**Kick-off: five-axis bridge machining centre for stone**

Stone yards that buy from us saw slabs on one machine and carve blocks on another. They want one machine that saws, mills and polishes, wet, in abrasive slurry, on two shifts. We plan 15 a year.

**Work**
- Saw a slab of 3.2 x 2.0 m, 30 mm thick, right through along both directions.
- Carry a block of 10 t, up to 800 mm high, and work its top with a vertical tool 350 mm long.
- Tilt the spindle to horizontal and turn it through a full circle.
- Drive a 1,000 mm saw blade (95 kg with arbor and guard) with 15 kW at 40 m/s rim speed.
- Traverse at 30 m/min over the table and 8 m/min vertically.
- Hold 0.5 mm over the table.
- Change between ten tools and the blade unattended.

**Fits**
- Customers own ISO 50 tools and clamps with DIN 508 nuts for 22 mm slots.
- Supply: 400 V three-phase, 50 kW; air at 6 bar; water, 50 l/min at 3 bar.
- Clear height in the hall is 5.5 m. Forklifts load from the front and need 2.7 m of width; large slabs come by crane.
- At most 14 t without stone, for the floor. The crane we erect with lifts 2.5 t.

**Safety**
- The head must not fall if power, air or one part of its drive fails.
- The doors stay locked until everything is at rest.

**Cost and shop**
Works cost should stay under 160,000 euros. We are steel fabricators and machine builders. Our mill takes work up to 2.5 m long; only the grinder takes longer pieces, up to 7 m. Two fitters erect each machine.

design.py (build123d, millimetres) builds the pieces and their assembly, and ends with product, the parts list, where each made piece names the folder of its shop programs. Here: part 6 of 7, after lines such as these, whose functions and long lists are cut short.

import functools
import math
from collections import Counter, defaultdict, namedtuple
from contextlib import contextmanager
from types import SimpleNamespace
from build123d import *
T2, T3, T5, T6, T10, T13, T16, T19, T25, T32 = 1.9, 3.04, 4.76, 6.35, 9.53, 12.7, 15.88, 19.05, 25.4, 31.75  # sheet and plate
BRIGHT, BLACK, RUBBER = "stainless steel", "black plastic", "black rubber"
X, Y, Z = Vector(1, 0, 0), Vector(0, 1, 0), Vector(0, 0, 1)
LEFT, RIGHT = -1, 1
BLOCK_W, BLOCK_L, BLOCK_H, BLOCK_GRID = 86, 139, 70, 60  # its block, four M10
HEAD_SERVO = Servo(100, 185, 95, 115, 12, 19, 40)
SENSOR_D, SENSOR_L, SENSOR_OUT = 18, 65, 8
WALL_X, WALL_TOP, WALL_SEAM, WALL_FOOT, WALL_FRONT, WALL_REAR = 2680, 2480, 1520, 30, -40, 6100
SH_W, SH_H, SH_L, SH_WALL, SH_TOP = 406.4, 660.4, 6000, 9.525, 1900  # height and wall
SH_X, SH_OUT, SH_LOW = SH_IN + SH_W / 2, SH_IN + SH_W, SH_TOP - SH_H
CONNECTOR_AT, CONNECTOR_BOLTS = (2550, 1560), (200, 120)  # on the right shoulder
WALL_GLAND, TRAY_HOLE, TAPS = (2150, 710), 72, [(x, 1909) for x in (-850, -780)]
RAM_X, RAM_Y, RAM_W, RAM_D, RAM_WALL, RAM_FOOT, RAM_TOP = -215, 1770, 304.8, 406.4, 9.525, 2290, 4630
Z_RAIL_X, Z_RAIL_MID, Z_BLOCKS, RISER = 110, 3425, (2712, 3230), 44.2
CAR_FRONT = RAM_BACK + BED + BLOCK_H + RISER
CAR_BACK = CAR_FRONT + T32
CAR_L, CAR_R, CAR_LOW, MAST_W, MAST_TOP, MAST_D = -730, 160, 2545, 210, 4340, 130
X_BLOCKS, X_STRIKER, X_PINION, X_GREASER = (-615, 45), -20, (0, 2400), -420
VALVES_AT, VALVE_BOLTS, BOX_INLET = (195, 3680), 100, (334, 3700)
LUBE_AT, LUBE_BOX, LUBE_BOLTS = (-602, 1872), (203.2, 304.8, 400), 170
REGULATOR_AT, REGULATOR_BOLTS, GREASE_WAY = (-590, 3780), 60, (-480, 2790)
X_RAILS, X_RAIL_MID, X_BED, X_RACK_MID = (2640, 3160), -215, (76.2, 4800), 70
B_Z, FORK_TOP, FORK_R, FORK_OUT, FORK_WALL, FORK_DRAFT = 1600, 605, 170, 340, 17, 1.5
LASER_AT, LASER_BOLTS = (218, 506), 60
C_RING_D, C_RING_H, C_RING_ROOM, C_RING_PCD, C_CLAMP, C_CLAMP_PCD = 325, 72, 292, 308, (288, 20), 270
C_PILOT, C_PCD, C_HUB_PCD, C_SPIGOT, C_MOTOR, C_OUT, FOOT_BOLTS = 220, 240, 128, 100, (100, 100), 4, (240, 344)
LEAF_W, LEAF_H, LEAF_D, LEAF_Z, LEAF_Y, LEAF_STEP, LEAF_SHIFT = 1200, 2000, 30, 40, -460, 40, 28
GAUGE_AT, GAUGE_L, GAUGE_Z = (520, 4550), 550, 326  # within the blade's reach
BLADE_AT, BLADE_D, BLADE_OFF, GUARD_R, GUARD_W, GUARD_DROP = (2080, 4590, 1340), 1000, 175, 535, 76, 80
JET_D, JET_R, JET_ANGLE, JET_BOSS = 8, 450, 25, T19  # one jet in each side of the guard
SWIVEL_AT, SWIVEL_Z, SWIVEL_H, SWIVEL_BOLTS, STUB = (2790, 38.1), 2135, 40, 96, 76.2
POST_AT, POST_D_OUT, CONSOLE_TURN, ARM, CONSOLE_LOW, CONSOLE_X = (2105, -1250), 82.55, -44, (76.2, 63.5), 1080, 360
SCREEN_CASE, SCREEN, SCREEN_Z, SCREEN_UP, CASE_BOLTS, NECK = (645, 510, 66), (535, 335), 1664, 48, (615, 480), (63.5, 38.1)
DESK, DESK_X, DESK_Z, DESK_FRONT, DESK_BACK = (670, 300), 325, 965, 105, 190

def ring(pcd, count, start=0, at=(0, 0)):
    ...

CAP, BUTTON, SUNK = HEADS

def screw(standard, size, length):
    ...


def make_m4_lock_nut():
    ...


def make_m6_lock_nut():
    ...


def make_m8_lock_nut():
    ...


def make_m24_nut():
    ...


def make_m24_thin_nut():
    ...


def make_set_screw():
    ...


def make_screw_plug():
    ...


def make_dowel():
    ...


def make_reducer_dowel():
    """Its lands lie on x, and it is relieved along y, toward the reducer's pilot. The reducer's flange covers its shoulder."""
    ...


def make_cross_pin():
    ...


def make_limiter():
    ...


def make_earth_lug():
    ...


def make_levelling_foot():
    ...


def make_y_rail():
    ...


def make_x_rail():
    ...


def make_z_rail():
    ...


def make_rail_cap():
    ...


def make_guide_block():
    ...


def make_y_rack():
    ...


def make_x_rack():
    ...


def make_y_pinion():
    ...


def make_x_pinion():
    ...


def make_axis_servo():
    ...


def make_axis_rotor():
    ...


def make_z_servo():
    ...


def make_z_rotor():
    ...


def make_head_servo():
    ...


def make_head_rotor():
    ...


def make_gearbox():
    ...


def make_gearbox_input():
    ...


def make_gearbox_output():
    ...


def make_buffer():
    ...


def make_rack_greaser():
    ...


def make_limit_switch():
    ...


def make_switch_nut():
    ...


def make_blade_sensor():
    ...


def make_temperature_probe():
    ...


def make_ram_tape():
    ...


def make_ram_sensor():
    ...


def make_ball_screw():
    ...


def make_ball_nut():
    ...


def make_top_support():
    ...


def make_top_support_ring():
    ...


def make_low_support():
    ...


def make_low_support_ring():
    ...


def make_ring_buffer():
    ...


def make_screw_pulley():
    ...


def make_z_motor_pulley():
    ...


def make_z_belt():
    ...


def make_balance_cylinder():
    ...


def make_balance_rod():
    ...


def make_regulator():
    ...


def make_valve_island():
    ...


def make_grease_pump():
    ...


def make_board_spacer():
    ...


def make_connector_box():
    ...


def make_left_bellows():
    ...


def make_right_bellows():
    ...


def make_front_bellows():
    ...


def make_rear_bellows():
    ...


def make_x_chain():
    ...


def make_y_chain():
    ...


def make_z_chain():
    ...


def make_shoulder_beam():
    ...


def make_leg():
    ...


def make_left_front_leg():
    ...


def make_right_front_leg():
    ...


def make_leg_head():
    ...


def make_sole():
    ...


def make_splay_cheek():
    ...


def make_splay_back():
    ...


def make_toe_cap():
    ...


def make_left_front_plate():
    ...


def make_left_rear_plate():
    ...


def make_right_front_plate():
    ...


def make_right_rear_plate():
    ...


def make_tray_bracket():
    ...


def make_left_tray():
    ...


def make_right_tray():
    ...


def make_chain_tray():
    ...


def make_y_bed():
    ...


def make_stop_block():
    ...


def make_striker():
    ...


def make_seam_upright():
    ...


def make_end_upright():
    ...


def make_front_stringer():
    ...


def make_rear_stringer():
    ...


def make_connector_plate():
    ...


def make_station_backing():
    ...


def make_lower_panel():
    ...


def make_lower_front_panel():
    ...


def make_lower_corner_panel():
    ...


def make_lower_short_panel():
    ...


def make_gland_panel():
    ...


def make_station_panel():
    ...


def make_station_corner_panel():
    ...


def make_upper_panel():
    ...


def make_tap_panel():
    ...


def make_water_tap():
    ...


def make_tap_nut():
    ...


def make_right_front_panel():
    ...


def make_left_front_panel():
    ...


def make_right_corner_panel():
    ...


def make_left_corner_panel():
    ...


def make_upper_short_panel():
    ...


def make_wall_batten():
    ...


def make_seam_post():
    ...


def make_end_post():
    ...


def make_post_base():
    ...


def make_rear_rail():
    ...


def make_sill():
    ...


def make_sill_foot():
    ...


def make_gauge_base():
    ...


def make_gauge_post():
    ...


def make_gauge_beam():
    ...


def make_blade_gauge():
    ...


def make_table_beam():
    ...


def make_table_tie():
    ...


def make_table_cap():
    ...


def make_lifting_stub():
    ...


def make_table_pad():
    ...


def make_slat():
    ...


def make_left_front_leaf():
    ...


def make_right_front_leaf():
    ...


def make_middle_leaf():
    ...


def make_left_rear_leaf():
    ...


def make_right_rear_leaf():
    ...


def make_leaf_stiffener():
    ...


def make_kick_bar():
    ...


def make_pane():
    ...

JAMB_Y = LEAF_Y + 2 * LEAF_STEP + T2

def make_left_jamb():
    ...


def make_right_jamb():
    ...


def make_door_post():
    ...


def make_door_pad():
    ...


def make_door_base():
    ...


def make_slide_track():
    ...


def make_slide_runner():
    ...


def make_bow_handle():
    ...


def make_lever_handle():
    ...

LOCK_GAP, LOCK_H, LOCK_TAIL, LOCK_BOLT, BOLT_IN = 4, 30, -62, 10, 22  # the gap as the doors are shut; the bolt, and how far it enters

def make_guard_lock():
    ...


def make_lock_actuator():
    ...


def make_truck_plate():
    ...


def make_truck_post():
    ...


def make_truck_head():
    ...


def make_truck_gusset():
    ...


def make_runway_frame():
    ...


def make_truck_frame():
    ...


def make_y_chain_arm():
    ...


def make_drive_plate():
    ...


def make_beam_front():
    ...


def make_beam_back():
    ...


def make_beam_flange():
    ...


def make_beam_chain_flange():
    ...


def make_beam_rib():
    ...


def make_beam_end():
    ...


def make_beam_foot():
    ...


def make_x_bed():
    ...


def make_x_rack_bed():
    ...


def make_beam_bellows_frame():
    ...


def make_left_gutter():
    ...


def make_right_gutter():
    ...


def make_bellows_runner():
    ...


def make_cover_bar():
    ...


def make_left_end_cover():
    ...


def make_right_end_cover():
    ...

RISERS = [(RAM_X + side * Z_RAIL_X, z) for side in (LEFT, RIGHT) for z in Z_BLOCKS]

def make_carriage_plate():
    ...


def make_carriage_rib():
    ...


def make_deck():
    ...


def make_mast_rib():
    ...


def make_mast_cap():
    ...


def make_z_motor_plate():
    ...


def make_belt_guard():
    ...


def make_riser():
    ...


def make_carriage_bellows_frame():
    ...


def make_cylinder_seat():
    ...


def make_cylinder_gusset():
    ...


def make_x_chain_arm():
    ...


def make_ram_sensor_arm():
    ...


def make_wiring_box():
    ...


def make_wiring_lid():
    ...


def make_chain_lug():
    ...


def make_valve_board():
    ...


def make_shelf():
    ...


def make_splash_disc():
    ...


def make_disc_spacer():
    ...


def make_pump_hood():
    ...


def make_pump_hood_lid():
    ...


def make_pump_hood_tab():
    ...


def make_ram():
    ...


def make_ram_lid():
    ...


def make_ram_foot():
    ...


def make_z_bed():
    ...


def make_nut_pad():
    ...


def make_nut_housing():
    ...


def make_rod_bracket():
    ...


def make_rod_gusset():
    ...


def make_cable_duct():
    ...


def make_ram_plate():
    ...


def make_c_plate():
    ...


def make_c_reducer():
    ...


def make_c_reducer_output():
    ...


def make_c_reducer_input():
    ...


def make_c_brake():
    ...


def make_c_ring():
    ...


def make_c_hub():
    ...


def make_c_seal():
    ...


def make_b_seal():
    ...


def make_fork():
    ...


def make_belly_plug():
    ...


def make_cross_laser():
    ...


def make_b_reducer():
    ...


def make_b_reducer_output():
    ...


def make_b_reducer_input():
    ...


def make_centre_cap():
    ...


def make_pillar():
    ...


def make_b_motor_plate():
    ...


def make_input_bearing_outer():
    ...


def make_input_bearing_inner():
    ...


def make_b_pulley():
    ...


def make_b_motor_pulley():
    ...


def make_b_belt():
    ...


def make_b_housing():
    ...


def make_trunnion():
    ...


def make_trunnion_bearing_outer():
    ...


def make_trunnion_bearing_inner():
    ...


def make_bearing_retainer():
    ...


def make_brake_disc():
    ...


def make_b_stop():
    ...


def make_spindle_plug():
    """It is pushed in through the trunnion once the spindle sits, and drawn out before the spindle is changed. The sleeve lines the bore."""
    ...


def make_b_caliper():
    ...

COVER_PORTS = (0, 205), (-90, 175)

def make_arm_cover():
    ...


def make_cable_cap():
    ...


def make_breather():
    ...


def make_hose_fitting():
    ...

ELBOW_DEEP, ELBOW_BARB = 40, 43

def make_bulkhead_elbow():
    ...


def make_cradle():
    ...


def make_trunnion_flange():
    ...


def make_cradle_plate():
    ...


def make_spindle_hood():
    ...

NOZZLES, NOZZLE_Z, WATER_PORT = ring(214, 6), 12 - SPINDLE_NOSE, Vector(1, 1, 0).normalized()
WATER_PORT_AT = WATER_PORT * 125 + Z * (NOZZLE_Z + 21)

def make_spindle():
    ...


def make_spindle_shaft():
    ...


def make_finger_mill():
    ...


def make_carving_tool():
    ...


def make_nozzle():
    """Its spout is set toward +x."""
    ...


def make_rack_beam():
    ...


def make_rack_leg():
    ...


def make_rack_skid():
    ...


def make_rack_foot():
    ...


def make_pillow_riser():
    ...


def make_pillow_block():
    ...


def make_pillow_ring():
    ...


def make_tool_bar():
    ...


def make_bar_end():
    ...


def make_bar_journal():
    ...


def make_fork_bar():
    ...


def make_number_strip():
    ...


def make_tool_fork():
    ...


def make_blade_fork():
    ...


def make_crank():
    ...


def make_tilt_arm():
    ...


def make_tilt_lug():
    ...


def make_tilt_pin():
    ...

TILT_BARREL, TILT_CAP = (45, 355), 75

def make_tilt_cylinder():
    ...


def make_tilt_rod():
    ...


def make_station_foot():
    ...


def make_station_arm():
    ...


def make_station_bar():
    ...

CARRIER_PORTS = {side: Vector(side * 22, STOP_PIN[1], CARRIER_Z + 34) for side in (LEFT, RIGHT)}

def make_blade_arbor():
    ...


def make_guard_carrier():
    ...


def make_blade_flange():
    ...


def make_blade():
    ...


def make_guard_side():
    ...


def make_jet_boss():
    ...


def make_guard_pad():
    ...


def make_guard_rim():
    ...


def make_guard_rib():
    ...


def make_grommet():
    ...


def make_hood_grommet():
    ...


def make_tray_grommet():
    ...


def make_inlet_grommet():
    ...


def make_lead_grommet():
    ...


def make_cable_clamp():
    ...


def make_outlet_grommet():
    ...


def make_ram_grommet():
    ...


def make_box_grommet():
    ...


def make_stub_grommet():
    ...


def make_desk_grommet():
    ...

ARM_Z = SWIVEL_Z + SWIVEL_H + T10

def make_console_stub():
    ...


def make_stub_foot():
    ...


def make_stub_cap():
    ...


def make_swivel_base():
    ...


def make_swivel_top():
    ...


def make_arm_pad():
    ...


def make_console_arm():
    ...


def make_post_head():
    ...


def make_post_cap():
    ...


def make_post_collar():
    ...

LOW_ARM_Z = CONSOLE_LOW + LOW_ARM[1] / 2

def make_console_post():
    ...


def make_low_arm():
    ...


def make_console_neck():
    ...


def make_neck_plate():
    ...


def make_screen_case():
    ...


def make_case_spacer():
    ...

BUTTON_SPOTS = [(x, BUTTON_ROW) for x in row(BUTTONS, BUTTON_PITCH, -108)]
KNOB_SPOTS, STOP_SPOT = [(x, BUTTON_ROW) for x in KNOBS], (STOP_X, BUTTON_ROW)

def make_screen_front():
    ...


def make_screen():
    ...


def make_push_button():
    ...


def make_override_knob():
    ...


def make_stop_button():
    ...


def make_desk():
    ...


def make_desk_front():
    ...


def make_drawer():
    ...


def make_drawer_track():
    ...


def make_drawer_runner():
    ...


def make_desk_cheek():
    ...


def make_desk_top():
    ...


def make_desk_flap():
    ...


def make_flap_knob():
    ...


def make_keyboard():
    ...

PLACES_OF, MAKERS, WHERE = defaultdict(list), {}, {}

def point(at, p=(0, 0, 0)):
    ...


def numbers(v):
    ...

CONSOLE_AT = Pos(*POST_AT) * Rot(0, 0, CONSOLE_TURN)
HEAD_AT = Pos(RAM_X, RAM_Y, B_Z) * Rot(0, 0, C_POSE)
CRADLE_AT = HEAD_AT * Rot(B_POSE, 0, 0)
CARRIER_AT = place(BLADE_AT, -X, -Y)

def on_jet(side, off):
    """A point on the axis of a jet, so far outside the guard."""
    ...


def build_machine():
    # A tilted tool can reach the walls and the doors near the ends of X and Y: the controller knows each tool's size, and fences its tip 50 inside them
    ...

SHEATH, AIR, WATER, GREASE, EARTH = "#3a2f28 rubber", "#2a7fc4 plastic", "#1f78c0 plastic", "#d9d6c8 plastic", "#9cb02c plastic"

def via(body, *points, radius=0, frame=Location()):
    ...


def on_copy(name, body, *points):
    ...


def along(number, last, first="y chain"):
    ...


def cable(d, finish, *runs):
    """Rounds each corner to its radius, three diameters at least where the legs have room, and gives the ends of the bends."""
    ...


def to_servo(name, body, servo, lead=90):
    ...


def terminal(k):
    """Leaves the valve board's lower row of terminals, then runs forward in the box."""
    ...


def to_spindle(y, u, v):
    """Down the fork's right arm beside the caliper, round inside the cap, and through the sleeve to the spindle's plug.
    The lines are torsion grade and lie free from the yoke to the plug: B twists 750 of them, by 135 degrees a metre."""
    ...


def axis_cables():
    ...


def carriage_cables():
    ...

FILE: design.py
def grease_lines():
    """From the pump's distributor to the ends of the X and Z blocks."""
    car, (way_x, way_z) = functools.partial(via, "carriage"), GREASE_WAY
    ends = [("x", x, z) for x in X_BLOCKS for z in X_RAILS] + [("z", x, z) for x, z in RISERS]
    for k, ((axis, x, z), (u, v)) in enumerate(zip(ends, ring(15, 8))):
        out = car((LUBE_AT[0] + u, LUBE_AT[1] + 65, CAR_LOW + 100 + v), (LUBE_AT[0] + u, CAR_FRONT - 24, CAR_LOW + 100 + v))
        if axis == "x":
            du, dv = ring(9, 4)[k]
            through = car((way_x + du, CAR_FRONT - 24, way_z + dv), (way_x + du, CAR_BACK + 6, way_z + dv), (way_x + du, CAR_BACK + 6, z))
            end = x + math.copysign(BLOCK_L / 2, way_x - x)
            yield cable(4, GREASE, out, through, car((end + math.copysign(25, way_x - x), CAR_BACK + 15, z), (end, CAR_BACK + 15, z)))
        else:
            level, y = way_z + 5 * k, CAR_FRONT - RISER - 16
            end = z + math.copysign(BLOCK_L / 2, level - z)
            yield cable(4, GREASE, out, car((way_x - 40, CAR_FRONT - 5, level), (x - 20, CAR_FRONT - 5, level), (x - 20, y, level), (x - 20, y, end)))


def head_cables(valves):
    head = functools.partial(via, "fork", frame=HEAD_AT)
    from_valve = lambda k: via("carriage", valves[k] - Z * 15, valves[k] + Vector(0, -170 - 15 * k, -15))
    yield cable(19, SHEATH, along(0, "c bore"), to_spindle(92, 0, 0))
    yield cable(8, RUBBER, along(1, "c bore"), to_spindle(74, -16, 6))
    yield cable(10, RUBBER, along(2, "c bore"), to_spindle(110, 16, -6))
    yield cable(10, RUBBER, along(3, "c bore"), to_spindle(123, 12, 12))
    u, v = COVER_PORTS[1]
    yield cable(20, WATER, along(4, "c bore"), head((200, -60, 540), (FORK_OUT - ELBOW_DEEP, u, v + 90), (FORK_OUT - ELBOW_DEEP, u, v + ELBOW_BARB)))
    yield cable(13, SHEATH, along(5, "c bore"), head((-200, 80, 540), (-270, 128, 300)), to_servo("Head servo-2", "fork", HEAD_SERVO, 48))
    yield cable(13, SHEATH, along(6, "z chain"), via("ram", (RAM_X + 128, RAM_Y + C_MOTOR[0], 2750)), to_servo("Head servo-1", "ram", HEAD_SERVO, 48))
    brake_port = (RAM_X, RAM_Y - C_CLAMP_PCD / 2 - 2)
    yield cable(6, AIR, from_valve(0), along(8, "z chain", "z chain"), via("ram", (*brake_port, 2600), (*brake_port, RAM_FOOT)))
    yield cable(6, AIR, from_valve(1), along(9, "c bore", "z chain"), head((200, 0, 540), (280, 0, 290), (280, 0, 200)))
    yield cable(6, AIR, from_valve(2), along(10, "c bore", "z chain"), to_spindle(63, -10, -14))
    purge = Vector(VALVES_AT[0] - 44, CAR_FRONT - 18, VALVES_AT[1] - 25)
    yield cable(6, AIR, via("carriage", purge, purge - Y * 260), along(12, "c bore", "z chain"), to_spindle(55, -6, 17))
    yield cable(5, RUBBER, terminal(4), along(11, "c bore", "z chain"), head((190, -30, 540), (LASER_AT[0], -60, LASER_AT[1]), (LASER_AT[0], 10 - FORK_R, LASER_AT[1])))
    spout = FORK_OUT + T6 + 22
    loop = head((spout, u, v), (spout + 62, u, v), (spout + 75, -30, -100), (330, 0, -300), radius=160)
    yield cable(16, WATER, loop, via("cradle", WATER_PORT_AT + WATER_PORT * 130, WATER_PORT_AT + WATER_PORT * 22, radius=120, frame=CRADLE_AT))


def floor_cables():
    fixed = functools.partial(via, "frame")
    x, (y, z) = SH_OUT + TRAY_HOLE, CONNECTOR_AT
    down = lambda k, low=8: fixed((x, y + 15 * k, z - 72), (x, y + 15 * k, low))
    under_wall = lambda k, at: down(k) + fixed((x + 15 * k - 60, 2900, 8), (x + 15 * k - 60, at, 8))
    gland_y, gland_z = WALL_GLAND
    sensor = point(WHERE["Blade sensor-1"][1], (0, 0, SENSOR_L))
    slack = fixed((WALL_X - 100, gland_y, gland_z)) + fixed((2570, 2600, 640), (2560, 3250, -20), (2540, 3800, 330), (2500, 3900, 1190), radius=300)
    yield cable(20, RUBBER, down(-4, gland_z), fixed((x, gland_y, gland_z)), slack, fixed((sensor.X - 70, 3960, sensor.Z + 30), sensor - X * 70, sensor))
    gauge = point(WHERE["Blade gauge-1"][1], (-GAUGE_L / 2 + 30, 0, 30))
    yield cable(10, RUBBER, under_wall(0, 5300), fixed((gauge.X - 60, 5300, 8), (gauge.X - 110, gauge.Y + 60, 8), (gauge.X - 110, gauge.Y, gauge.Z), gauge))
    socket, centre = JET_BOSS + 22, Vector(BLADE_AT) + X * BLADE_OFF
    for side, port in CARRIER_PORTS.items():
        start = via("frame", port + X * side * 22, port + X * side * 62, frame=CARRIER_AT)
        over = [centre + Vector(-135, 200, 200)] if side == LEFT else [centre + Vector(x, y, z) for x, y, z in ((-135, -40, 250), (-135, 330, 480), (165, 330, 480))]
        yield cable(16, SHEATH, start, fixed(*over, on_jet(side, socket + 75), on_jet(side, socket)))
    for k, high in ((1, TILT_BARREL[0] + 20), (2, TILT_BARREL[1] - 20)):
        port = point(WHERE["Tilt cylinder-1"][1], (TILT_CAP / 2, 0, high))
        yield cable(8, RUBBER, under_wall(k, 5400 + 20 * k), fixed((port.X + 40 * k, 5400 + 20 * k, 8), (port.X + 40 * k, port.Y, 60)), via("tilt barrel", port + X * 40 * k, port))
    for k, (tap_x, tap_z) in enumerate(TAPS):
        behind = WALL_REAR + 300 + 20 * k
        yield cable(14, WATER, under_wall(3 + k, behind), fixed((tap_x, behind, 8), (tap_x, behind, tap_z), (tap_x, WALL_REAR + 24, tap_z)))
    behind = WALL_REAR + 360
    for k, side in enumerate((LEFT, RIGHT)):
        lug = point(WHERE[f"Earth lug-{k + 1}"][1], (0, 32, 5))
        yield cable(8, EARTH, down(-1 - 2 * k), fixed((x + 340 + 15 * k, y + 200, 8), (x + 340 + 15 * k, behind + 15 * k, 8), (lug.X, behind + 15 * k, 8), lug + Y * 70, lug))
    lock, above = point(WHERE["Guard lock-1"][1], (LOCK_TAIL, 0, LOCK_H - 8)), LEAF_Z + LEAF_H + LOCK_H - 8
    jamb_top = fixed((x, 400, 8), (2600, 400, 8), (2600, -60, 8), (2600, -60, 1700), (2600, -60, above), (2470, JAMB_Y, above))
    # From the jamb's top to the lock it is a coiled cable, 1150 to 2650 long, that stretches above the leaves and the post; drawn straight
    yield cable(6, RUBBER, down(-2), jamb_top, via("right front leaf", lock + X * 150, lock))


def console_cables():
    x, (y, z), level = SH_OUT + TRAY_HOLE - 40, CONNECTOR_AT, ARM_Z + ARM[1] / 2
    tray = via("frame", (x, y, z + 72), (x, y, SH_TOP + 50), (x, SWIVEL_AT[1], SH_TOP + 50), (*SWIVEL_AT, SH_TOP + 50))
    inside = functools.partial(via, "console", frame=CONSOLE_AT)
    case = functools.partial(on_copy, "Screen case-1", "console")
    arm = via("console", (*SWIVEL_AT, level), (*POST_AT, level)) + inside((0, 0, LOW_ARM_Z), (CONSOLE_X, 0, LOW_ARM_Z), (CONSOLE_X, 0, SCREEN_Z - 177))
    yield cable(10, RUBBER, tray, arm, case((0, -142, 16), (0, SCREEN_UP - 100, 16)))
    backs = SCREEN_CASE[2] + T3 - 30
    for x, y in (*BUTTON_SPOTS, *KNOB_SPOTS, STOP_SPOT):
        yield cable(4, RUBBER, case((0.5 * x + 20 * (abs(x) < 30), SCREEN_UP - 100, 14), (0.5 * x + 20 * (abs(x) < 30), -110, 14), (x, y + 50, 14), (x, y, 14), (x, y, backs)))
    lead = inside((DESK_X - 40, -150, DESK_Z + 165), (DESK_X - 40, -150, LOW_ARM_Z), (DESK_X - 40, -12, LOW_ARM_Z), (CONSOLE_X + 8, -4, LOW_ARM_Z), (CONSOLE_X + 8, 0, SCREEN_Z - 160))
    yield cable(4, RUBBER, lead, case((8, -160, 12), (8, SCREEN_UP - 100, 12)))


def cables():
    yield from axis_cables()
    valves = yield from carriage_cables()
    yield from grease_lines()
    yield from head_cables(valves)
    yield from floor_cables()
    yield from console_cables()


def entry(maker):
    """A piece's line in the parts list: where it is made, or what is bought and its threads."""
    card = maker.card
    if "bought" not in card.entry:
        return {"folder": card.name.lower().replace(" ", "_"), **card.entry}
    threads = [
        {"male": h in card.studs, "d": h.d, "pitch": h.pitch, "from": numbers(h.at), "to": numbers(h.at + h.along * h.depth)}
        for h in card.studs + card.holes
        if h.pitch
    ]
    return {**card.entry, **({"threads": threads} if threads else {})}


def on_spindle(p):
    return numbers(point(CRADLE_AT, p))


if __name__ == "__main__":
    machine = build_machine()
    assembly = Compound(children=[
        *[at * make_front_bellows() for at in PLACES_OF["Front bellows"]],  # Front bellows
        *[at * make_rear_bellows() for at in PLACES_OF["Rear bellows"]],  # Rear bellows
        *[at * make_left_bellows() for at in PLACES_OF["Left bellows"]],  # Left bellows
        *[at * make_right_bellows() for at in PLACES_OF["Right bellows"]],  # Right bellows
        *[at * make_y_chain() for at in PLACES_OF["Y chain"]],  # Y chain
        *[at * make_x_chain() for at in PLACES_OF["X chain"]],  # X chain
        *[at * make_z_chain() for at in PLACES_OF["Z chain"]],  # Z chain
        *[at * make_shoulder_beam() for at in PLACES_OF["Shoulder beam"]],  # Shoulder beam
        *[at * make_leg_head() for at in PLACES_OF["Leg head"]],  # Leg head
        *[at * make_left_front_leg() for at in PLACES_OF["Left front leg"]],  # Left front leg
        *[at * make_sole() for at in PLACES_OF["Sole"]],  # Sole
        *[at * make_splay_cheek() for at in PLACES_OF["Splay cheek"]],  # Splay cheek
        *[at * make_splay_back() for at in PLACES_OF["Splay back"]],  # Splay back
        *[at * make_toe_cap() for at in PLACES_OF["Toe cap"]],  # Toe cap
        *[at * make_leg() for at in PLACES_OF["Leg"]],  # Leg
        *[at * make_front_stringer() for at in PLACES_OF["Front stringer"]],  # Front stringer
        *[at * make_rear_stringer() for at in PLACES_OF["Rear stringer"]],  # Rear stringer
        *[at * make_left_front_plate() for at in PLACES_OF["Left front plate"]],  # Left front plate
        *[at * make_left_rear_plate() for at in PLACES_OF["Left rear plate"]],  # Left rear plate
        *[at * make_runway_frame() for at in PLACES_OF["Runway frame"]],  # Runway frame
        *[at * make_tray_bracket() for at in PLACES_OF["Tray bracket"]],  # Tray bracket
        *[at * make_y_bed() for at in PLACES_OF["Y bed"]],  # Y bed
        *[at * make_stop_block() for at in PLACES_OF["Stop block"]],  # Stop block
        *[at * make_end_upright() for at in PLACES_OF["End upright"]],  # End upright
        *[at * make_seam_upright() for at in PLACES_OF["Seam upright"]],  # Seam upright
        *[at * make_wall_batten() for at in PLACES_OF["Wall batten"]],  # Wall batten
        *[at * make_m24_thin_nut() for at in PLACES_OF["M24 thin nut"]],  # M24 thin nut
        *[at * make_levelling_foot() for at in PLACES_OF["Levelling foot"]],  # Levelling foot
        *[at * make_earth_lug() for at in PLACES_OF["Earth lug"]],  # Earth lug
        *[at * make_temperature_probe() for at in PLACES_OF["Temperature probe"]],  # Temperature probe
        *[at * make_y_rail() for at in PLACES_OF["Y rail"]],  # Y rail
        *[at * make_y_rack() for at in PLACES_OF["Y rack"]],  # Y rack
        *[at * make_buffer() for at in PLACES_OF["Buffer"]],  # Buffer
        *[at * make_guide_block() for at in PLACES_OF["Guide block"]],  # Guide block
        *[at * make_truck_plate() for at in PLACES_OF["Truck plate"]],  # Truck plate
        *[at * make_truck_post() for at in PLACES_OF["Truck post"]],  # Truck post
        *[at * make_truck_head() for at in PLACES_OF["Truck head"]],  # Truck head
        *[at * make_truck_gusset() for at in PLACES_OF["Truck gusset"]],  # Truck gusset
        *[at * make_striker() for at in PLACES_OF["Striker"]],  # Striker
        *[at * make_truck_frame() for at in PLACES_OF["Truck frame"]],  # Truck frame
        *[at * make_dowel() for at in PLACES_OF["Dowel"]],  # Dowel
        *[at * make_rack_greaser() for at in PLACES_OF["Rack greaser"]],  # Rack greaser

        *[at * make_limit_switch() for at in PLACES_OF["Limit switch"]],  # Limit switch
        *[at * make_switch_nut() for at in PLACES_OF["Switch nut"]],  # Switch nut
        *[at * make_drive_plate() for at in PLACES_OF["Drive plate"]],  # Drive plate
        *[at * make_gearbox() for at in PLACES_OF["Gearbox"]],  # Gearbox
        *[at * make_gearbox_input() for at in PLACES_OF["Gearbox input"]],  # Gearbox input
        *[at * make_gearbox_output() for at in PLACES_OF["Gearbox output"]],  # Gearbox output
        *[at * make_y_pinion() for at in PLACES_OF["Y pinion"]],  # Y pinion
        *[at * make_axis_servo() for at in PLACES_OF["Axis servo"]],  # Axis servo
        *[at * make_axis_rotor() for at in PLACES_OF["Axis rotor"]],  # Axis rotor
        *[at * make_set_screw() for at in PLACES_OF["Set screw"]],  # Set screw
        *[at * make_right_front_leg() for at in PLACES_OF["Right front leg"]],  # Right front leg
        *[at * make_right_front_plate() for at in PLACES_OF["Right front plate"]],  # Right front plate
        *[at * make_right_rear_plate() for at in PLACES_OF["Right rear plate"]],  # Right rear plate
        *[at * make_connector_plate() for at in PLACES_OF["Connector plate"]],  # Connector plate
        *[at * make_station_backing() for at in PLACES_OF["Station backing"]],  # Station backing
        *[at * make_stub_foot() for at in PLACES_OF["Stub foot"]],  # Stub foot
        *[at * make_console_stub() for at in PLACES_OF["Console stub"]],  # Console stub
        *[at * make_stub_cap() for at in PLACES_OF["Stub cap"]],  # Stub cap
        *[at * make_y_chain_arm() for at in PLACES_OF["Y chain arm"]],  # Y chain arm
        *[at * make_table_beam() for at in PLACES_OF["Table beam"]],  # Table beam
        *[at * make_table_tie() for at in PLACES_OF["Table tie"]],  # Table tie
        *[at * make_table_cap() for at in PLACES_OF["Table cap"]],  # Table cap
        *[at * make_lifting_stub() for at in PLACES_OF["Lifting stub"]],  # Lifting stub
        *[at * make_table_pad() for at in PLACES_OF["Table pad"]],  # Table pad
        *[at * make_slat() for at in PLACES_OF["Slat"]],  # Slat
        *[at * make_rack_beam() for at in PLACES_OF["Rack beam"]],  # Rack beam
        *[at * make_rack_leg() for at in PLACES_OF["Rack leg"]],  # Rack leg
        *[at * make_rack_skid() for at in PLACES_OF["Rack skid"]],  # Rack skid
        *[at * make_pillow_riser() for at in PLACES_OF["Pillow riser"]],  # Pillow riser
        *[at * make_tilt_arm() for at in PLACES_OF["Tilt arm"]],  # Tilt arm
        *[at * make_tilt_lug() for at in PLACES_OF["Tilt lug"]],  # Tilt lug
        *[at * make_m24_nut() for at in PLACES_OF["M24 nut"]],  # M24 nut
        *[at * make_rack_foot() for at in PLACES_OF["Rack foot"]],  # Rack foot
        *[at * make_tool_bar() for at in PLACES_OF["Tool bar"]],  # Tool bar
        *[at * make_fork_bar() for at in PLACES_OF["Fork bar"]],  # Fork bar
        *[at * make_bar_end() for at in PLACES_OF["Bar end"]],  # Bar end
        *[at * make_bar_journal() for at in PLACES_OF["Bar journal"]],  # Bar journal
        *[at * make_pillow_block() for at in PLACES_OF["Pillow block"]],  # Pillow block
        *[at * make_pillow_ring() for at in PLACES_OF["Pillow ring"]],  # Pillow ring
        *[at * make_crank() for at in PLACES_OF["Crank"]],  # Crank
        *[at * make_cross_pin() for at in PLACES_OF["Cross pin"]],  # Cross pin
        *[at * make_number_strip() for at in PLACES_OF["Number strip"]],  # Number strip
        *[at * make_tool_fork() for at in PLACES_OF["Tool fork"]],  # Tool fork
        *[at * make_tilt_cylinder() for at in PLACES_OF["Tilt cylinder"]],  # Tilt cylinder
        *[at * make_tilt_rod() for at in PLACES_OF["Tilt rod"]],  # Tilt rod
        *[at * make_tilt_pin() for at in PLACES_OF["Tilt pin"]],  # Tilt pin
        *[at * make_carving_tool() for at in PLACES_OF["Carving tool"]],  # Carving tool
        *[at * make_gauge_base() for at in PLACES_OF["Gauge base"]],  # Gauge base
        *[at * make_gauge_post() for at in PLACES_OF["Gauge post"]],  # Gauge post
        *[at * make_gauge_beam() for at in PLACES_OF["Gauge beam"]],  # Gauge beam
        *[at * make_blade_gauge() for at in PLACES_OF["Blade gauge"]],  # Blade gauge
        *[at * make_beam_front() for at in PLACES_OF["Beam front"]],  # Beam front
        *[at * make_beam_flange() for at in PLACES_OF["Beam flange"]],  # Beam flange
        *[at * make_beam_rib() for at in PLACES_OF["Beam rib"]],  # Beam rib
        *[at * make_beam_chain_flange() for at in PLACES_OF["Beam chain flange"]],  # Beam chain flange
        *[at * make_beam_back() for at in PLACES_OF["Beam back"]],  # Beam back
        *[at * make_beam_end() for at in PLACES_OF["Beam end"]],  # Beam end
        *[at * make_beam_foot() for at in PLACES_OF["Beam foot"]],  # Beam foot
        *[at * make_beam_bellows_frame() for at in PLACES_OF["Beam bellows frame"]],  # Beam bellows frame
        *[at * make_cover_bar() for at in PLACES_OF["Cover bar"]],  # Cover bar
        *[at * make_x_bed() for at in PLACES_OF["X bed"]],  # X bed
        *[at * make_x_rack_bed() for at in PLACES_OF["X rack bed"]],  # X rack bed
        *[at * make_bellows_runner() for at in PLACES_OF["Bellows runner"]],  # Bellows runner
        *[at * make_x_rail() for at in PLACES_OF["X rail"]],  # X rail
        *[at * make_x_rack() for at in PLACES_OF["X rack"]],  # X rack
        *[at * make_carriage_plate() for at in PLACES_OF["Carriage plate"]],  # Carriage plate
        *[at * make_deck() for at in PLACES_OF["Deck"]],  # Deck
        *[at * make_carriage_rib() for at in PLACES_OF["Carriage rib"]],  # Carriage rib
        *[at * make_mast_rib() for at in PLACES_OF["Mast rib"]],  # Mast rib
        *[at * make_mast_cap() for at in PLACES_OF["Mast cap"]],  # Mast cap
        *[at * make_riser() for at in PLACES_OF["Riser"]],  # Riser
        *[at * make_cylinder_seat() for at in PLACES_OF["Cylinder seat"]],  # Cylinder seat
        *[at * make_cylinder_gusset() for at in PLACES_OF["Cylinder gusset"]],  # Cylinder gusset
        *[at * make_carriage_bellows_frame() for at in PLACES_OF["Carriage bellows frame"]],  # Carriage bellows frame
        *[at * make_x_chain_arm() for at in PLACES_OF["X chain arm"]],  # X chain arm
        *[at * make_wiring_box() for at in PLACES_OF["Wiring box"]],  # Wiring box
        *[at * make_chain_lug() for at in PLACES_OF["Chain lug"]],  # Chain lug
        *[at * make_ram_sensor_arm() for at in PLACES_OF["Ram sensor arm"]],  # Ram sensor arm
        *[at * make_ball_screw() for at in PLACES_OF["Ball screw"]],  # Ball screw
        *[at * make_ball_nut() for at in PLACES_OF["Ball nut"]],  # Ball nut
        *[at * make_nut_housing() for at in PLACES_OF["Nut housing"]],  # Nut housing
        *[at * make_top_support() for at in PLACES_OF["Top support"]],  # Top support
        *[at * make_top_support_ring() for at in PLACES_OF["Top support ring"]],  # Top support ring
        *[at * make_ring_buffer() for at in PLACES_OF["Ring buffer"]],  # Ring buffer
        *[at * make_low_support() for at in PLACES_OF["Low support"]],  # Low support
        *[at * make_low_support_ring() for at in PLACES_OF["Low support ring"]],  # Low support ring
        *[at * make_ram() for at in PLACES_OF["Ram"]],  # Ram
        *[at * make_ram_foot() for at in PLACES_OF["Ram foot"]],  # Ram foot
        *[at * make_ram_lid() for at in PLACES_OF["Ram lid"]],  # Ram lid
        *[at * make_nut_pad() for at in PLACES_OF["Nut pad"]],  # Nut pad
        *[at * make_z_bed() for at in PLACES_OF["Z bed"]],  # Z bed
        *[at * make_rod_bracket() for at in PLACES_OF["Rod bracket"]],  # Rod bracket
        *[at * make_rod_gusset() for at in PLACES_OF["Rod gusset"]],  # Rod gusset
        *[at * make_cable_duct() for at in PLACES_OF["Cable duct"]],  # Cable duct
        *[at * make_ram_grommet() for at in PLACES_OF["Ram grommet"]],  # Ram grommet
        *[at * make_ram_tape() for at in PLACES_OF["Ram tape"]],  # Ram tape
        *[at * make_z_rail() for at in PLACES_OF["Z rail"]],  # Z rail
        *[at * make_rail_cap() for at in PLACES_OF["Rail cap"]],  # Rail cap
        *[at * make_x_pinion() for at in PLACES_OF["X pinion"]],  # X pinion
        *[at * make_z_motor_plate() for at in PLACES_OF["Z motor plate"]],  # Z motor plate
        *[at * make_z_servo() for at in PLACES_OF["Z servo"]],  # Z servo
        *[at * make_z_rotor() for at in PLACES_OF["Z rotor"]],  # Z rotor
        *[at * make_screw_pulley() for at in PLACES_OF["Screw pulley"]],  # Screw pulley
        *[at * make_z_motor_pulley() for at in PLACES_OF["Z motor pulley"]],  # Z motor pulley
        *[at * make_z_belt() for at in PLACES_OF["Z belt"]],  # Z belt
        *[at * make_belt_guard() for at in PLACES_OF["Belt guard"]],  # Belt guard
        *[at * make_balance_cylinder() for at in PLACES_OF["Balance cylinder"]],  # Balance cylinder
        *[at * make_balance_rod() for at in PLACES_OF["Balance rod"]],  # Balance rod
        *[at * make_ram_sensor() for at in PLACES_OF["Ram sensor"]],  # Ram sensor
        *[at * make_regulator() for at in PLACES_OF["Regulator"]],  # Regulator
        *[at * make_valve_island() for at in PLACES_OF["Valve island"]],  # Valve island
        *[at * make_board_spacer() for at in PLACES_OF["Board spacer"]],  # Board spacer
        *[at * make_valve_board() for at in PLACES_OF["Valve board"]],  # Valve board
        *[at * make_box_grommet() for at in PLACES_OF["Box grommet"]],  # Box grommet
        *[at * make_inlet_grommet() for at in PLACES_OF["Inlet grommet"]],  # Inlet grommet
        *[at * make_lead_grommet() for at in PLACES_OF["Lead grommet"]],  # Lead grommet
        *[at * make_cable_clamp() for at in PLACES_OF["Cable clamp"]],  # Cable clamp
        *[at * make_outlet_grommet() for at in PLACES_OF["Outlet grommet"]],  # Outlet grommet
        *[at * make_wiring_lid() for at in PLACES_OF["Wiring lid"]],  # Wiring lid
        *[at * make_shelf() for at in PLACES_OF["Shelf"]],  # Shelf
        *[at * make_grease_pump() for at in PLACES_OF["Grease pump"]],  # Grease pump
        *[at * make_pump_hood() for at in PLACES_OF["Pump hood"]],  # Pump hood
        *[at * make_hood_grommet() for at in PLACES_OF["Hood grommet"]],  # Hood grommet
        *[at * make_pump_hood_lid() for at in PLACES_OF["Pump hood lid"]],  # Pump hood lid
        *[at * make_pump_hood_tab() for at in PLACES_OF["Pump hood tab"]],  # Pump hood tab
        *[at * make_left_gutter() for at in PLACES_OF["Left gutter"]],  # Left gutter
        *[at * make_right_gutter() for at in PLACES_OF["Right gutter"]],  # Right gutter
        *[at * make_disc_spacer() for at in PLACES_OF["Disc spacer"]],  # Disc spacer
        *[at * make_splash_disc() for at in PLACES_OF["Splash disc"]],  # Splash disc
        *[at * make_c_plate() for at in PLACES_OF["C plate"]],  # C plate
        *[at * make_reducer_dowel() for at in PLACES_OF["Reducer dowel"]],  # Reducer dowel
        *[at * make_c_reducer() for at in PLACES_OF["C reducer"]],  # C reducer
        *[at * make_c_reducer_output() for at in PLACES_OF["C reducer output"]],  # C reducer output
        *[at * make_c_reducer_input() for at in PLACES_OF["C reducer input"]],  # C reducer input
        *[at * make_head_servo() for at in PLACES_OF["Head servo"]],  # Head servo
        *[at * make_head_rotor() for at in PLACES_OF["Head rotor"]],  # Head rotor
        *[at * make_c_brake() for at in PLACES_OF["C brake"]],  # C brake
        *[at * make_c_ring() for at in PLACES_OF["C ring"]],  # C ring
        *[at * make_c_seal() for at in PLACES_OF["C seal"]],  # C seal
        *[at * make_ram_plate() for at in PLACES_OF["Ram plate"]],  # Ram plate
        *[at * make_c_hub() for at in PLACES_OF["C hub"]],  # C hub
        *[at * make_fork() for at in PLACES_OF["Fork"]],  # Fork
        *[at * make_screw_plug() for at in PLACES_OF["Screw plug"]],  # Screw plug
        *[at * make_belly_plug() for at in PLACES_OF["Belly plug"]],  # Belly plug
        *[at * make_cross_laser() for at in PLACES_OF["Cross laser"]],  # Cross laser
        *[at * make_cradle() for at in PLACES_OF["Cradle"]],  # Cradle
        *[at * make_trunnion_flange() for at in PLACES_OF["Trunnion flange"]],  # Trunnion flange
        *[at * make_spindle() for at in PLACES_OF["Spindle"]],  # Spindle
        *[at * make_spindle_shaft() for at in PLACES_OF["Spindle shaft"]],  # Spindle shaft
        *[at * make_nozzle() for at in PLACES_OF["Nozzle"]],  # Nozzle
        *[at * make_spindle_hood() for at in PLACES_OF["Spindle hood"]],  # Spindle hood
        *[at * make_limiter() for at in PLACES_OF["Limiter"]],  # Limiter
        *[at * make_cradle_plate() for at in PLACES_OF["Cradle plate"]],  # Cradle plate
        *[at * make_hose_fitting() for at in PLACES_OF["Hose fitting"]],  # Hose fitting
        *[at * make_b_reducer() for at in PLACES_OF["B reducer"]],  # B reducer
        *[at * make_b_reducer_output() for at in PLACES_OF["B reducer output"]],  # B reducer output
        *[at * make_b_reducer_input() for at in PLACES_OF["B reducer input"]],  # B reducer input
        *[at * make_pillar() for at in PLACES_OF["Pillar"]],  # Pillar
        *[at * make_b_motor_plate() for at in PLACES_OF["B motor plate"]],  # B motor plate
        *[at * make_centre_cap() for at in PLACES_OF["Centre cap"]],  # Centre cap
        *[at * make_input_bearing_outer() for at in PLACES_OF["Input bearing outer"]],  # Input bearing outer
        *[at * make_input_bearing_inner() for at in PLACES_OF["Input bearing inner"]],  # Input bearing inner
        *[at * make_m8_lock_nut() for at in PLACES_OF["M8 lock nut"]],  # M8 lock nut
        *[at * make_b_pulley() for at in PLACES_OF["B pulley"]],  # B pulley
        *[at * make_b_motor_pulley() for at in PLACES_OF["B motor pulley"]],  # B motor pulley
        *[at * make_b_belt() for at in PLACES_OF["B belt"]],  # B belt
        *[at * make_b_housing() for at in PLACES_OF["B housing"]],  # B housing
        *[at * make_b_seal() for at in PLACES_OF["B seal"]],  # B seal
        *[at * make_trunnion() for at in PLACES_OF["Trunnion"]],  # Trunnion
        *[at * make_trunnion_bearing_outer() for at in PLACES_OF["Trunnion bearing outer"]],  # Trunnion bearing outer
        *[at * make_trunnion_bearing_inner() for at in PLACES_OF["Trunnion bearing inner"]],  # Trunnion bearing inner
        *[at * make_bearing_retainer() for at in PLACES_OF["Bearing retainer"]],  # Bearing retainer
        *[at * make_brake_disc() for at in PLACES_OF["Brake disc"]],  # Brake disc
        *[at * make_b_caliper() for at in PLACES_OF["B caliper"]],  # B caliper
        *[at * make_b_stop() for at in PLACES_OF["B stop"]],  # B stop
        *[at * make_spindle_plug() for at in PLACES_OF["Spindle plug"]],  # Spindle plug
        *[at * make_arm_cover() for at in PLACES_OF["Arm cover"]],  # Arm cover
        *[at * make_bulkhead_elbow() for at in PLACES_OF["Bulkhead elbow"]],  # Bulkhead elbow
        *[at * make_cable_cap() for at in PLACES_OF["Cable cap"]],  # Cable cap
        *[at * make_breather() for at in PLACES_OF["Breather"]],  # Breather
        *[at * make_finger_mill() for at in PLACES_OF["Finger mill"]],  # Finger mill
        *[at * make_left_tray() for at in PLACES_OF["Left tray"]],  # Left tray
        *[at * make_right_tray() for at in PLACES_OF["Right tray"]],  # Right tray
        *[at * make_chain_tray() for at in PLACES_OF["Chain tray"]],  # Chain tray
        *[at * make_left_end_cover() for at in PLACES_OF["Left end cover"]],  # Left end cover
        *[at * make_right_end_cover() for at in PLACES_OF["Right end cover"]],  # Right end cover
        *[at * make_m6_lock_nut() for at in PLACES_OF["M6 lock nut"]],  # M6 lock nut
        *[at * make_tray_grommet() for at in PLACES_OF["Tray grommet"]],  # Tray grommet
        *[at * make_connector_box() for at in PLACES_OF["Connector box"]],  # Connector box
        *[at * make_lower_front_panel() for at in PLACES_OF["Lower front panel"]],  # Lower front panel
        *[at * make_lower_panel() for at in PLACES_OF["Lower panel"]],  # Lower panel
        *[at * make_lower_corner_panel() for at in PLACES_OF["Lower corner panel"]],  # Lower corner panel
        *[at * make_left_front_panel() for at in PLACES_OF["Left front panel"]],  # Left front panel
        *[at * make_upper_panel() for at in PLACES_OF["Upper panel"]],  # Upper panel
        *[at * make_left_corner_panel() for at in PLACES_OF["Left corner panel"]],  # Left corner panel
        *[at * make_gland_panel() for at in PLACES_OF["Gland panel"]],  # Gland panel
        *[at * make_station_panel() for at in PLACES_OF["Station panel"]],  # Station panel
        *[at * make_station_corner_panel() for at in PLACES_OF["Station corner panel"]],  # Station corner panel
        *[at * make_right_front_panel() for at in PLACES_OF["Right front panel"]],  # Right front panel
        *[at * make_right_corner_panel() for at in PLACES_OF["Right corner panel"]],  # Right corner panel
        *[at * make_grommet() for at in PLACES_OF["Grommet"]],  # Grommet
        *[at * make_sill() for at in PLACES_OF["Sill"]],  # Sill
        *[at * make_sill_foot() for at in PLACES_OF["Sill foot"]],  # Sill foot
        *[at * make_post_base() for at in PLACES_OF["Post base"]],  # Post base
        *[at * make_end_post() for at in PLACES_OF["End post"]],  # End post
        *[at * make_seam_post() for at in PLACES_OF["Seam post"]],  # Seam post
        *[at * make_rear_rail() for at in PLACES_OF["Rear rail"]],  # Rear rail
        *[at * make_lower_short_panel() for at in PLACES_OF["Lower short panel"]],  # Lower short panel
        *[at * make_tap_panel() for at in PLACES_OF["Tap panel"]],  # Tap panel
        *[at * make_upper_short_panel() for at in PLACES_OF["Upper short panel"]],  # Upper short panel
        *[at * make_water_tap() for at in PLACES_OF["Water tap"]],  # Water tap
        *[at * make_tap_nut() for at in PLACES_OF["Tap nut"]],  # Tap nut
        *[at * make_station_bar() for at in PLACES_OF["Station bar"]],  # Station bar
        *[at * make_station_arm() for at in PLACES_OF["Station arm"]],  # Station arm
        *[at * make_station_foot() for at in PLACES_OF["Station foot"]],  # Station foot
        *[at * make_blade_fork() for at in PLACES_OF["Blade fork"]],  # Blade fork
        *[at * make_blade_sensor() for at in PLACES_OF["Blade sensor"]],  # Blade sensor
        *[at * make_blade_arbor() for at in PLACES_OF["Blade arbor"]],  # Blade arbor
        *[at * make_guard_carrier() for at in PLACES_OF["Guard carrier"]],  # Guard carrier
        *[at * make_blade() for at in PLACES_OF["Blade"]],  # Blade
        *[at * make_blade_flange() for at in PLACES_OF["Blade flange"]],  # Blade flange
        *[at * make_guard_rim() for at in PLACES_OF["Guard rim"]],  # Guard rim
        *[at * make_guard_side() for at in PLACES_OF["Guard side"]],  # Guard side
        *[at * make_guard_pad() for at in PLACES_OF["Guard pad"]],  # Guard pad
        *[at * make_guard_rib() for at in PLACES_OF["Guard rib"]],  # Guard rib
        *[at * make_jet_boss() for at in PLACES_OF["Jet boss"]],  # Jet boss
        *[at * make_left_jamb() for at in PLACES_OF["Left jamb"]],  # Left jamb
        *[at * make_door_base() for at in PLACES_OF["Door base"]],  # Door base
        *[at * make_door_post() for at in PLACES_OF["Door post"]],  # Door post
        *[at * make_door_pad() for at in PLACES_OF["Door pad"]],  # Door pad
        *[at * make_left_rear_leaf() for at in PLACES_OF["Left rear leaf"]],  # Left rear leaf
        *[at * make_pane() for at in PLACES_OF["Pane"]],  # Pane
        *[at * make_slide_track() for at in PLACES_OF["Slide track"]],  # Slide track
        *[at * make_slide_runner() for at in PLACES_OF["Slide runner"]],  # Slide runner
        *[at * make_middle_leaf() for at in PLACES_OF["Middle leaf"]],  # Middle leaf
        *[at * make_left_front_leaf() for at in PLACES_OF["Left front leaf"]],  # Left front leaf
        *[at * make_bow_handle() for at in PLACES_OF["Bow handle"]],  # Bow handle
        *[at * make_lock_actuator() for at in PLACES_OF["Lock actuator"]],  # Lock actuator
        *[at * make_m4_lock_nut() for at in PLACES_OF["M4 lock nut"]],  # M4 lock nut
        *[at * make_right_jamb() for at in PLACES_OF["Right jamb"]],  # Right jamb
        *[at * make_right_rear_leaf() for at in PLACES_OF["Right rear leaf"]],  # Right rear leaf
        *[at * make_right_front_leaf() for at in PLACES_OF["Right front leaf"]],  # Right front leaf
        *[at * make_lever_handle() for at in PLACES_OF["Lever handle"]],  # Lever handle
        *[at * make_guard_lock() for at in PLACES_OF["Guard lock"]],  # Guard lock
        *[at * make_leaf_stiffener() for at in PLACES_OF["Leaf stiffener"]],  # Leaf stiffener
        *[at * make_kick_bar() for at in PLACES_OF["Kick bar"]],  # Kick bar
        *[at * make_stub_grommet() for at in PLACES_OF["Stub grommet"]],  # Stub grommet
        *[at * make_swivel_base() for at in PLACES_OF["Swivel base"]],  # Swivel base
        *[at * make_swivel_top() for at in PLACES_OF["Swivel top"]],  # Swivel top
        *[at * make_console_arm() for at in PLACES_OF["Console arm"]],  # Console arm
        *[at * make_arm_pad() for at in PLACES_OF["Arm pad"]],  # Arm pad
        *[at * make_post_head() for at in PLACES_OF["Post head"]],  # Post head
        *[at * make_post_cap() for at in PLACES_OF["Post cap"]],  # Post cap
        *[at * make_post_collar() for at in PLACES_OF["Post collar"]],  # Post collar
        *[at * make_console_post() for at in PLACES_OF["Console post"]],  # Console post
        *[at * make_low_arm() for at in PLACES_OF["Low arm"]],  # Low arm
        *[at * make_console_neck() for at in PLACES_OF["Console neck"]],  # Console neck
        *[at * make_neck_plate() for at in PLACES_OF["Neck plate"]],  # Neck plate
        *[at * make_desk() for at in PLACES_OF["Desk"]],  # Desk
        *[at * make_desk_cheek() for at in PLACES_OF["Desk cheek"]],  # Desk cheek
        *[at * make_desk_front() for at in PLACES_OF["Desk front"]],  # Desk front
        *[at * make_desk_top() for at in PLACES_OF["Desk top"]],  # Desk top
        *[at * make_desk_grommet() for at in PLACES_OF["Desk grommet"]],  # Desk grommet
        *[at * make_drawer_track() for at in PLACES_OF["Drawer track"]],  # Drawer track
        *[at * make_drawer_runner() for at in PLACES_OF["Drawer runner"]],  # Drawer runner
        *[at * make_drawer() for at in PLACES_OF["Drawer"]],  # Drawer
        *[at * make_desk_flap() for at in PLACES_OF["Desk flap"]],  # Desk flap
        *[at * make_flap_knob() for at in PLACES_OF["Flap knob"]],  # Flap knob
        *[at * make_keyboard() for at in PLACES_OF["Keyboard"]],  # Keyboard
        *[at * make_screen_case() for at in PLACES_OF["Screen case"]],  # Screen case
        *[at * make_case_spacer() for at in PLACES_OF["Case spacer"]],  # Case spacer
        *[at * make_screen() for at in PLACES_OF["Screen"]],  # Screen
        *[at * make_screen_front() for at in PLACES_OF["Screen front"]],  # Screen front
        *[at * make_push_button() for at in PLACES_OF["Push button"]],  # Push button
        *[at * make_override_knob() for at in PLACES_OF["Override knob"]],  # Override knob
        *[at * make_stop_button() for at in PLACES_OF["Stop button"]],  # Stop button
        *[at * screw(BUTTON, 4, 6)() for at in PLACES_OF["Button screw M4x6"]],  # Button screw M4x6
        *[at * screw(BUTTON, 4, 10)() for at in PLACES_OF["Button screw M4x10"]],  # Button screw M4x10
        *[at * screw(BUTTON, 4, 12)() for at in PLACES_OF["Button screw M4x12"]],  # Button screw M4x12
        *[at * screw(BUTTON, 5, 10)() for at in PLACES_OF["Button screw M5x10"]],  # Button screw M5x10
        *[at * screw(BUTTON, 6, 8)() for at in PLACES_OF["Button screw M6x8"]],  # Button screw M6x8
        *[at * screw(BUTTON, 6, 10)() for at in PLACES_OF["Button screw M6x10"]],  # Button screw M6x10
        *[at * screw(BUTTON, 6, 12)() for at in PLACES_OF["Button screw M6x12"]],  # Button screw M6x12
        *[at * screw(BUTTON, 6, 16)() for at in PLACES_OF["Button screw M6x16"]],  # Button screw M6x16
        *[at * screw(BUTTON, 8, 12)() for at in PLACES_OF["Button screw M8x12"]],  # Button screw M8x12
        *[at * screw(BUTTON, 8, 16)() for at in PLACES_OF["Button screw M8x16"]],  # Button screw M8x16
        *[at * screw(BUTTON, 8, 35)() for at in PLACES_OF["Button screw M8x35"]],  # Button screw M8x35
        *[at * screw(CAP, 3, 6)() for at in PLACES_OF["Cap screw M3x6"]],  # Cap screw M3x6
        *[at * screw(CAP, 4, 12)() for at in PLACES_OF["Cap screw M4x12"]],  # Cap screw M4x12
        *[at * screw(CAP, 4, 40)() for at in PLACES_OF["Cap screw M4x40"]],  # Cap screw M4x40
        *[at * screw(CAP, 5, 40)() for at in PLACES_OF["Cap screw M5x40"]],  # Cap screw M5x40
        *[at * screw(CAP, 6, 12)() for at in PLACES_OF["Cap screw M6x12"]],  # Cap screw M6x12
        *[at * screw(CAP, 6, 16)() for at in PLACES_OF["Cap screw M6x16"]],  # Cap screw M6x16
        *[at * screw(CAP, 6, 18)() for at in PLACES_OF["Cap screw M6x18"]],  # Cap screw M6x18
        *[at * screw(CAP, 6, 20)() for at in PLACES_OF["Cap screw M6x20"]],  # Cap screw M6x20
        *[at * screw(CAP, 6, 30)() for at in PLACES_OF["Cap screw M6x30"]],  # Cap screw M6x30
        *[at * screw(CAP, 6, 35)() for at in PLACES_OF["Cap screw M6x35"]],  # Cap screw M6x35
        *[at * screw(CAP, 6, 40)() for at in PLACES_OF["Cap screw M6x40"]],  # Cap screw M6x40
        *[at * screw(CAP, 6, 90)() for at in PLACES_OF["Cap screw M6x90"]],  # Cap screw M6x90
        *[at * screw(CAP, 8, 12)() for at in PLACES_OF["Cap screw M8x12"]],  # Cap screw M8x12
        *[at * screw(CAP, 8, 14)() for at in PLACES_OF["Cap screw M8x14"]],  # Cap screw M8x14
        *[at * screw(CAP, 8, 18)() for at in PLACES_OF["Cap screw M8x18"]],  # Cap screw M8x18
        *[at * screw(CAP, 8, 20)() for at in PLACES_OF["Cap screw M8x20"]],  # Cap screw M8x20
        *[at * screw(CAP, 8, 25)() for at in PLACES_OF["Cap screw M8x25"]],  # Cap screw M8x25
        *[at * screw(CAP, 8, 30)() for at in PLACES_OF["Cap screw M8x30"]],  # Cap screw M8x30
        *[at * screw(CAP, 8, 35)() for at in PLACES_OF["Cap screw M8x35"]],  # Cap screw M8x35
        *[at * screw(CAP, 8, 40)() for at in PLACES_OF["Cap screw M8x40"]],  # Cap screw M8x40
        *[at * screw(CAP, 8, 45)() for at in PLACES_OF["Cap screw M8x45"]],  # Cap screw M8x45
        *[at * screw(CAP, 8, 55)() for at in PLACES_OF["Cap screw M8x55"]],  # Cap screw M8x55
        *[at * screw(CAP, 10, 25)() for at in PLACES_OF["Cap screw M10x25"]],  # Cap screw M10x25
        *[at * screw(CAP, 10, 30)() for at in PLACES_OF["Cap screw M10x30"]],  # Cap screw M10x30
        *[at * screw(CAP, 10, 35)() for at in PLACES_OF["Cap screw M10x35"]],  # Cap screw M10x35
        *[at * screw(CAP, 10, 45)() for at in PLACES_OF["Cap screw M10x45"]],  # Cap screw M10x45
        *[at * screw(CAP, 10, 90)() for at in PLACES_OF["Cap screw M10x90"]],  # Cap screw M10x90
        *[at * screw(CAP, 10, 110)() for at in PLACES_OF["Cap screw M10x110"]],  # Cap screw M10x110
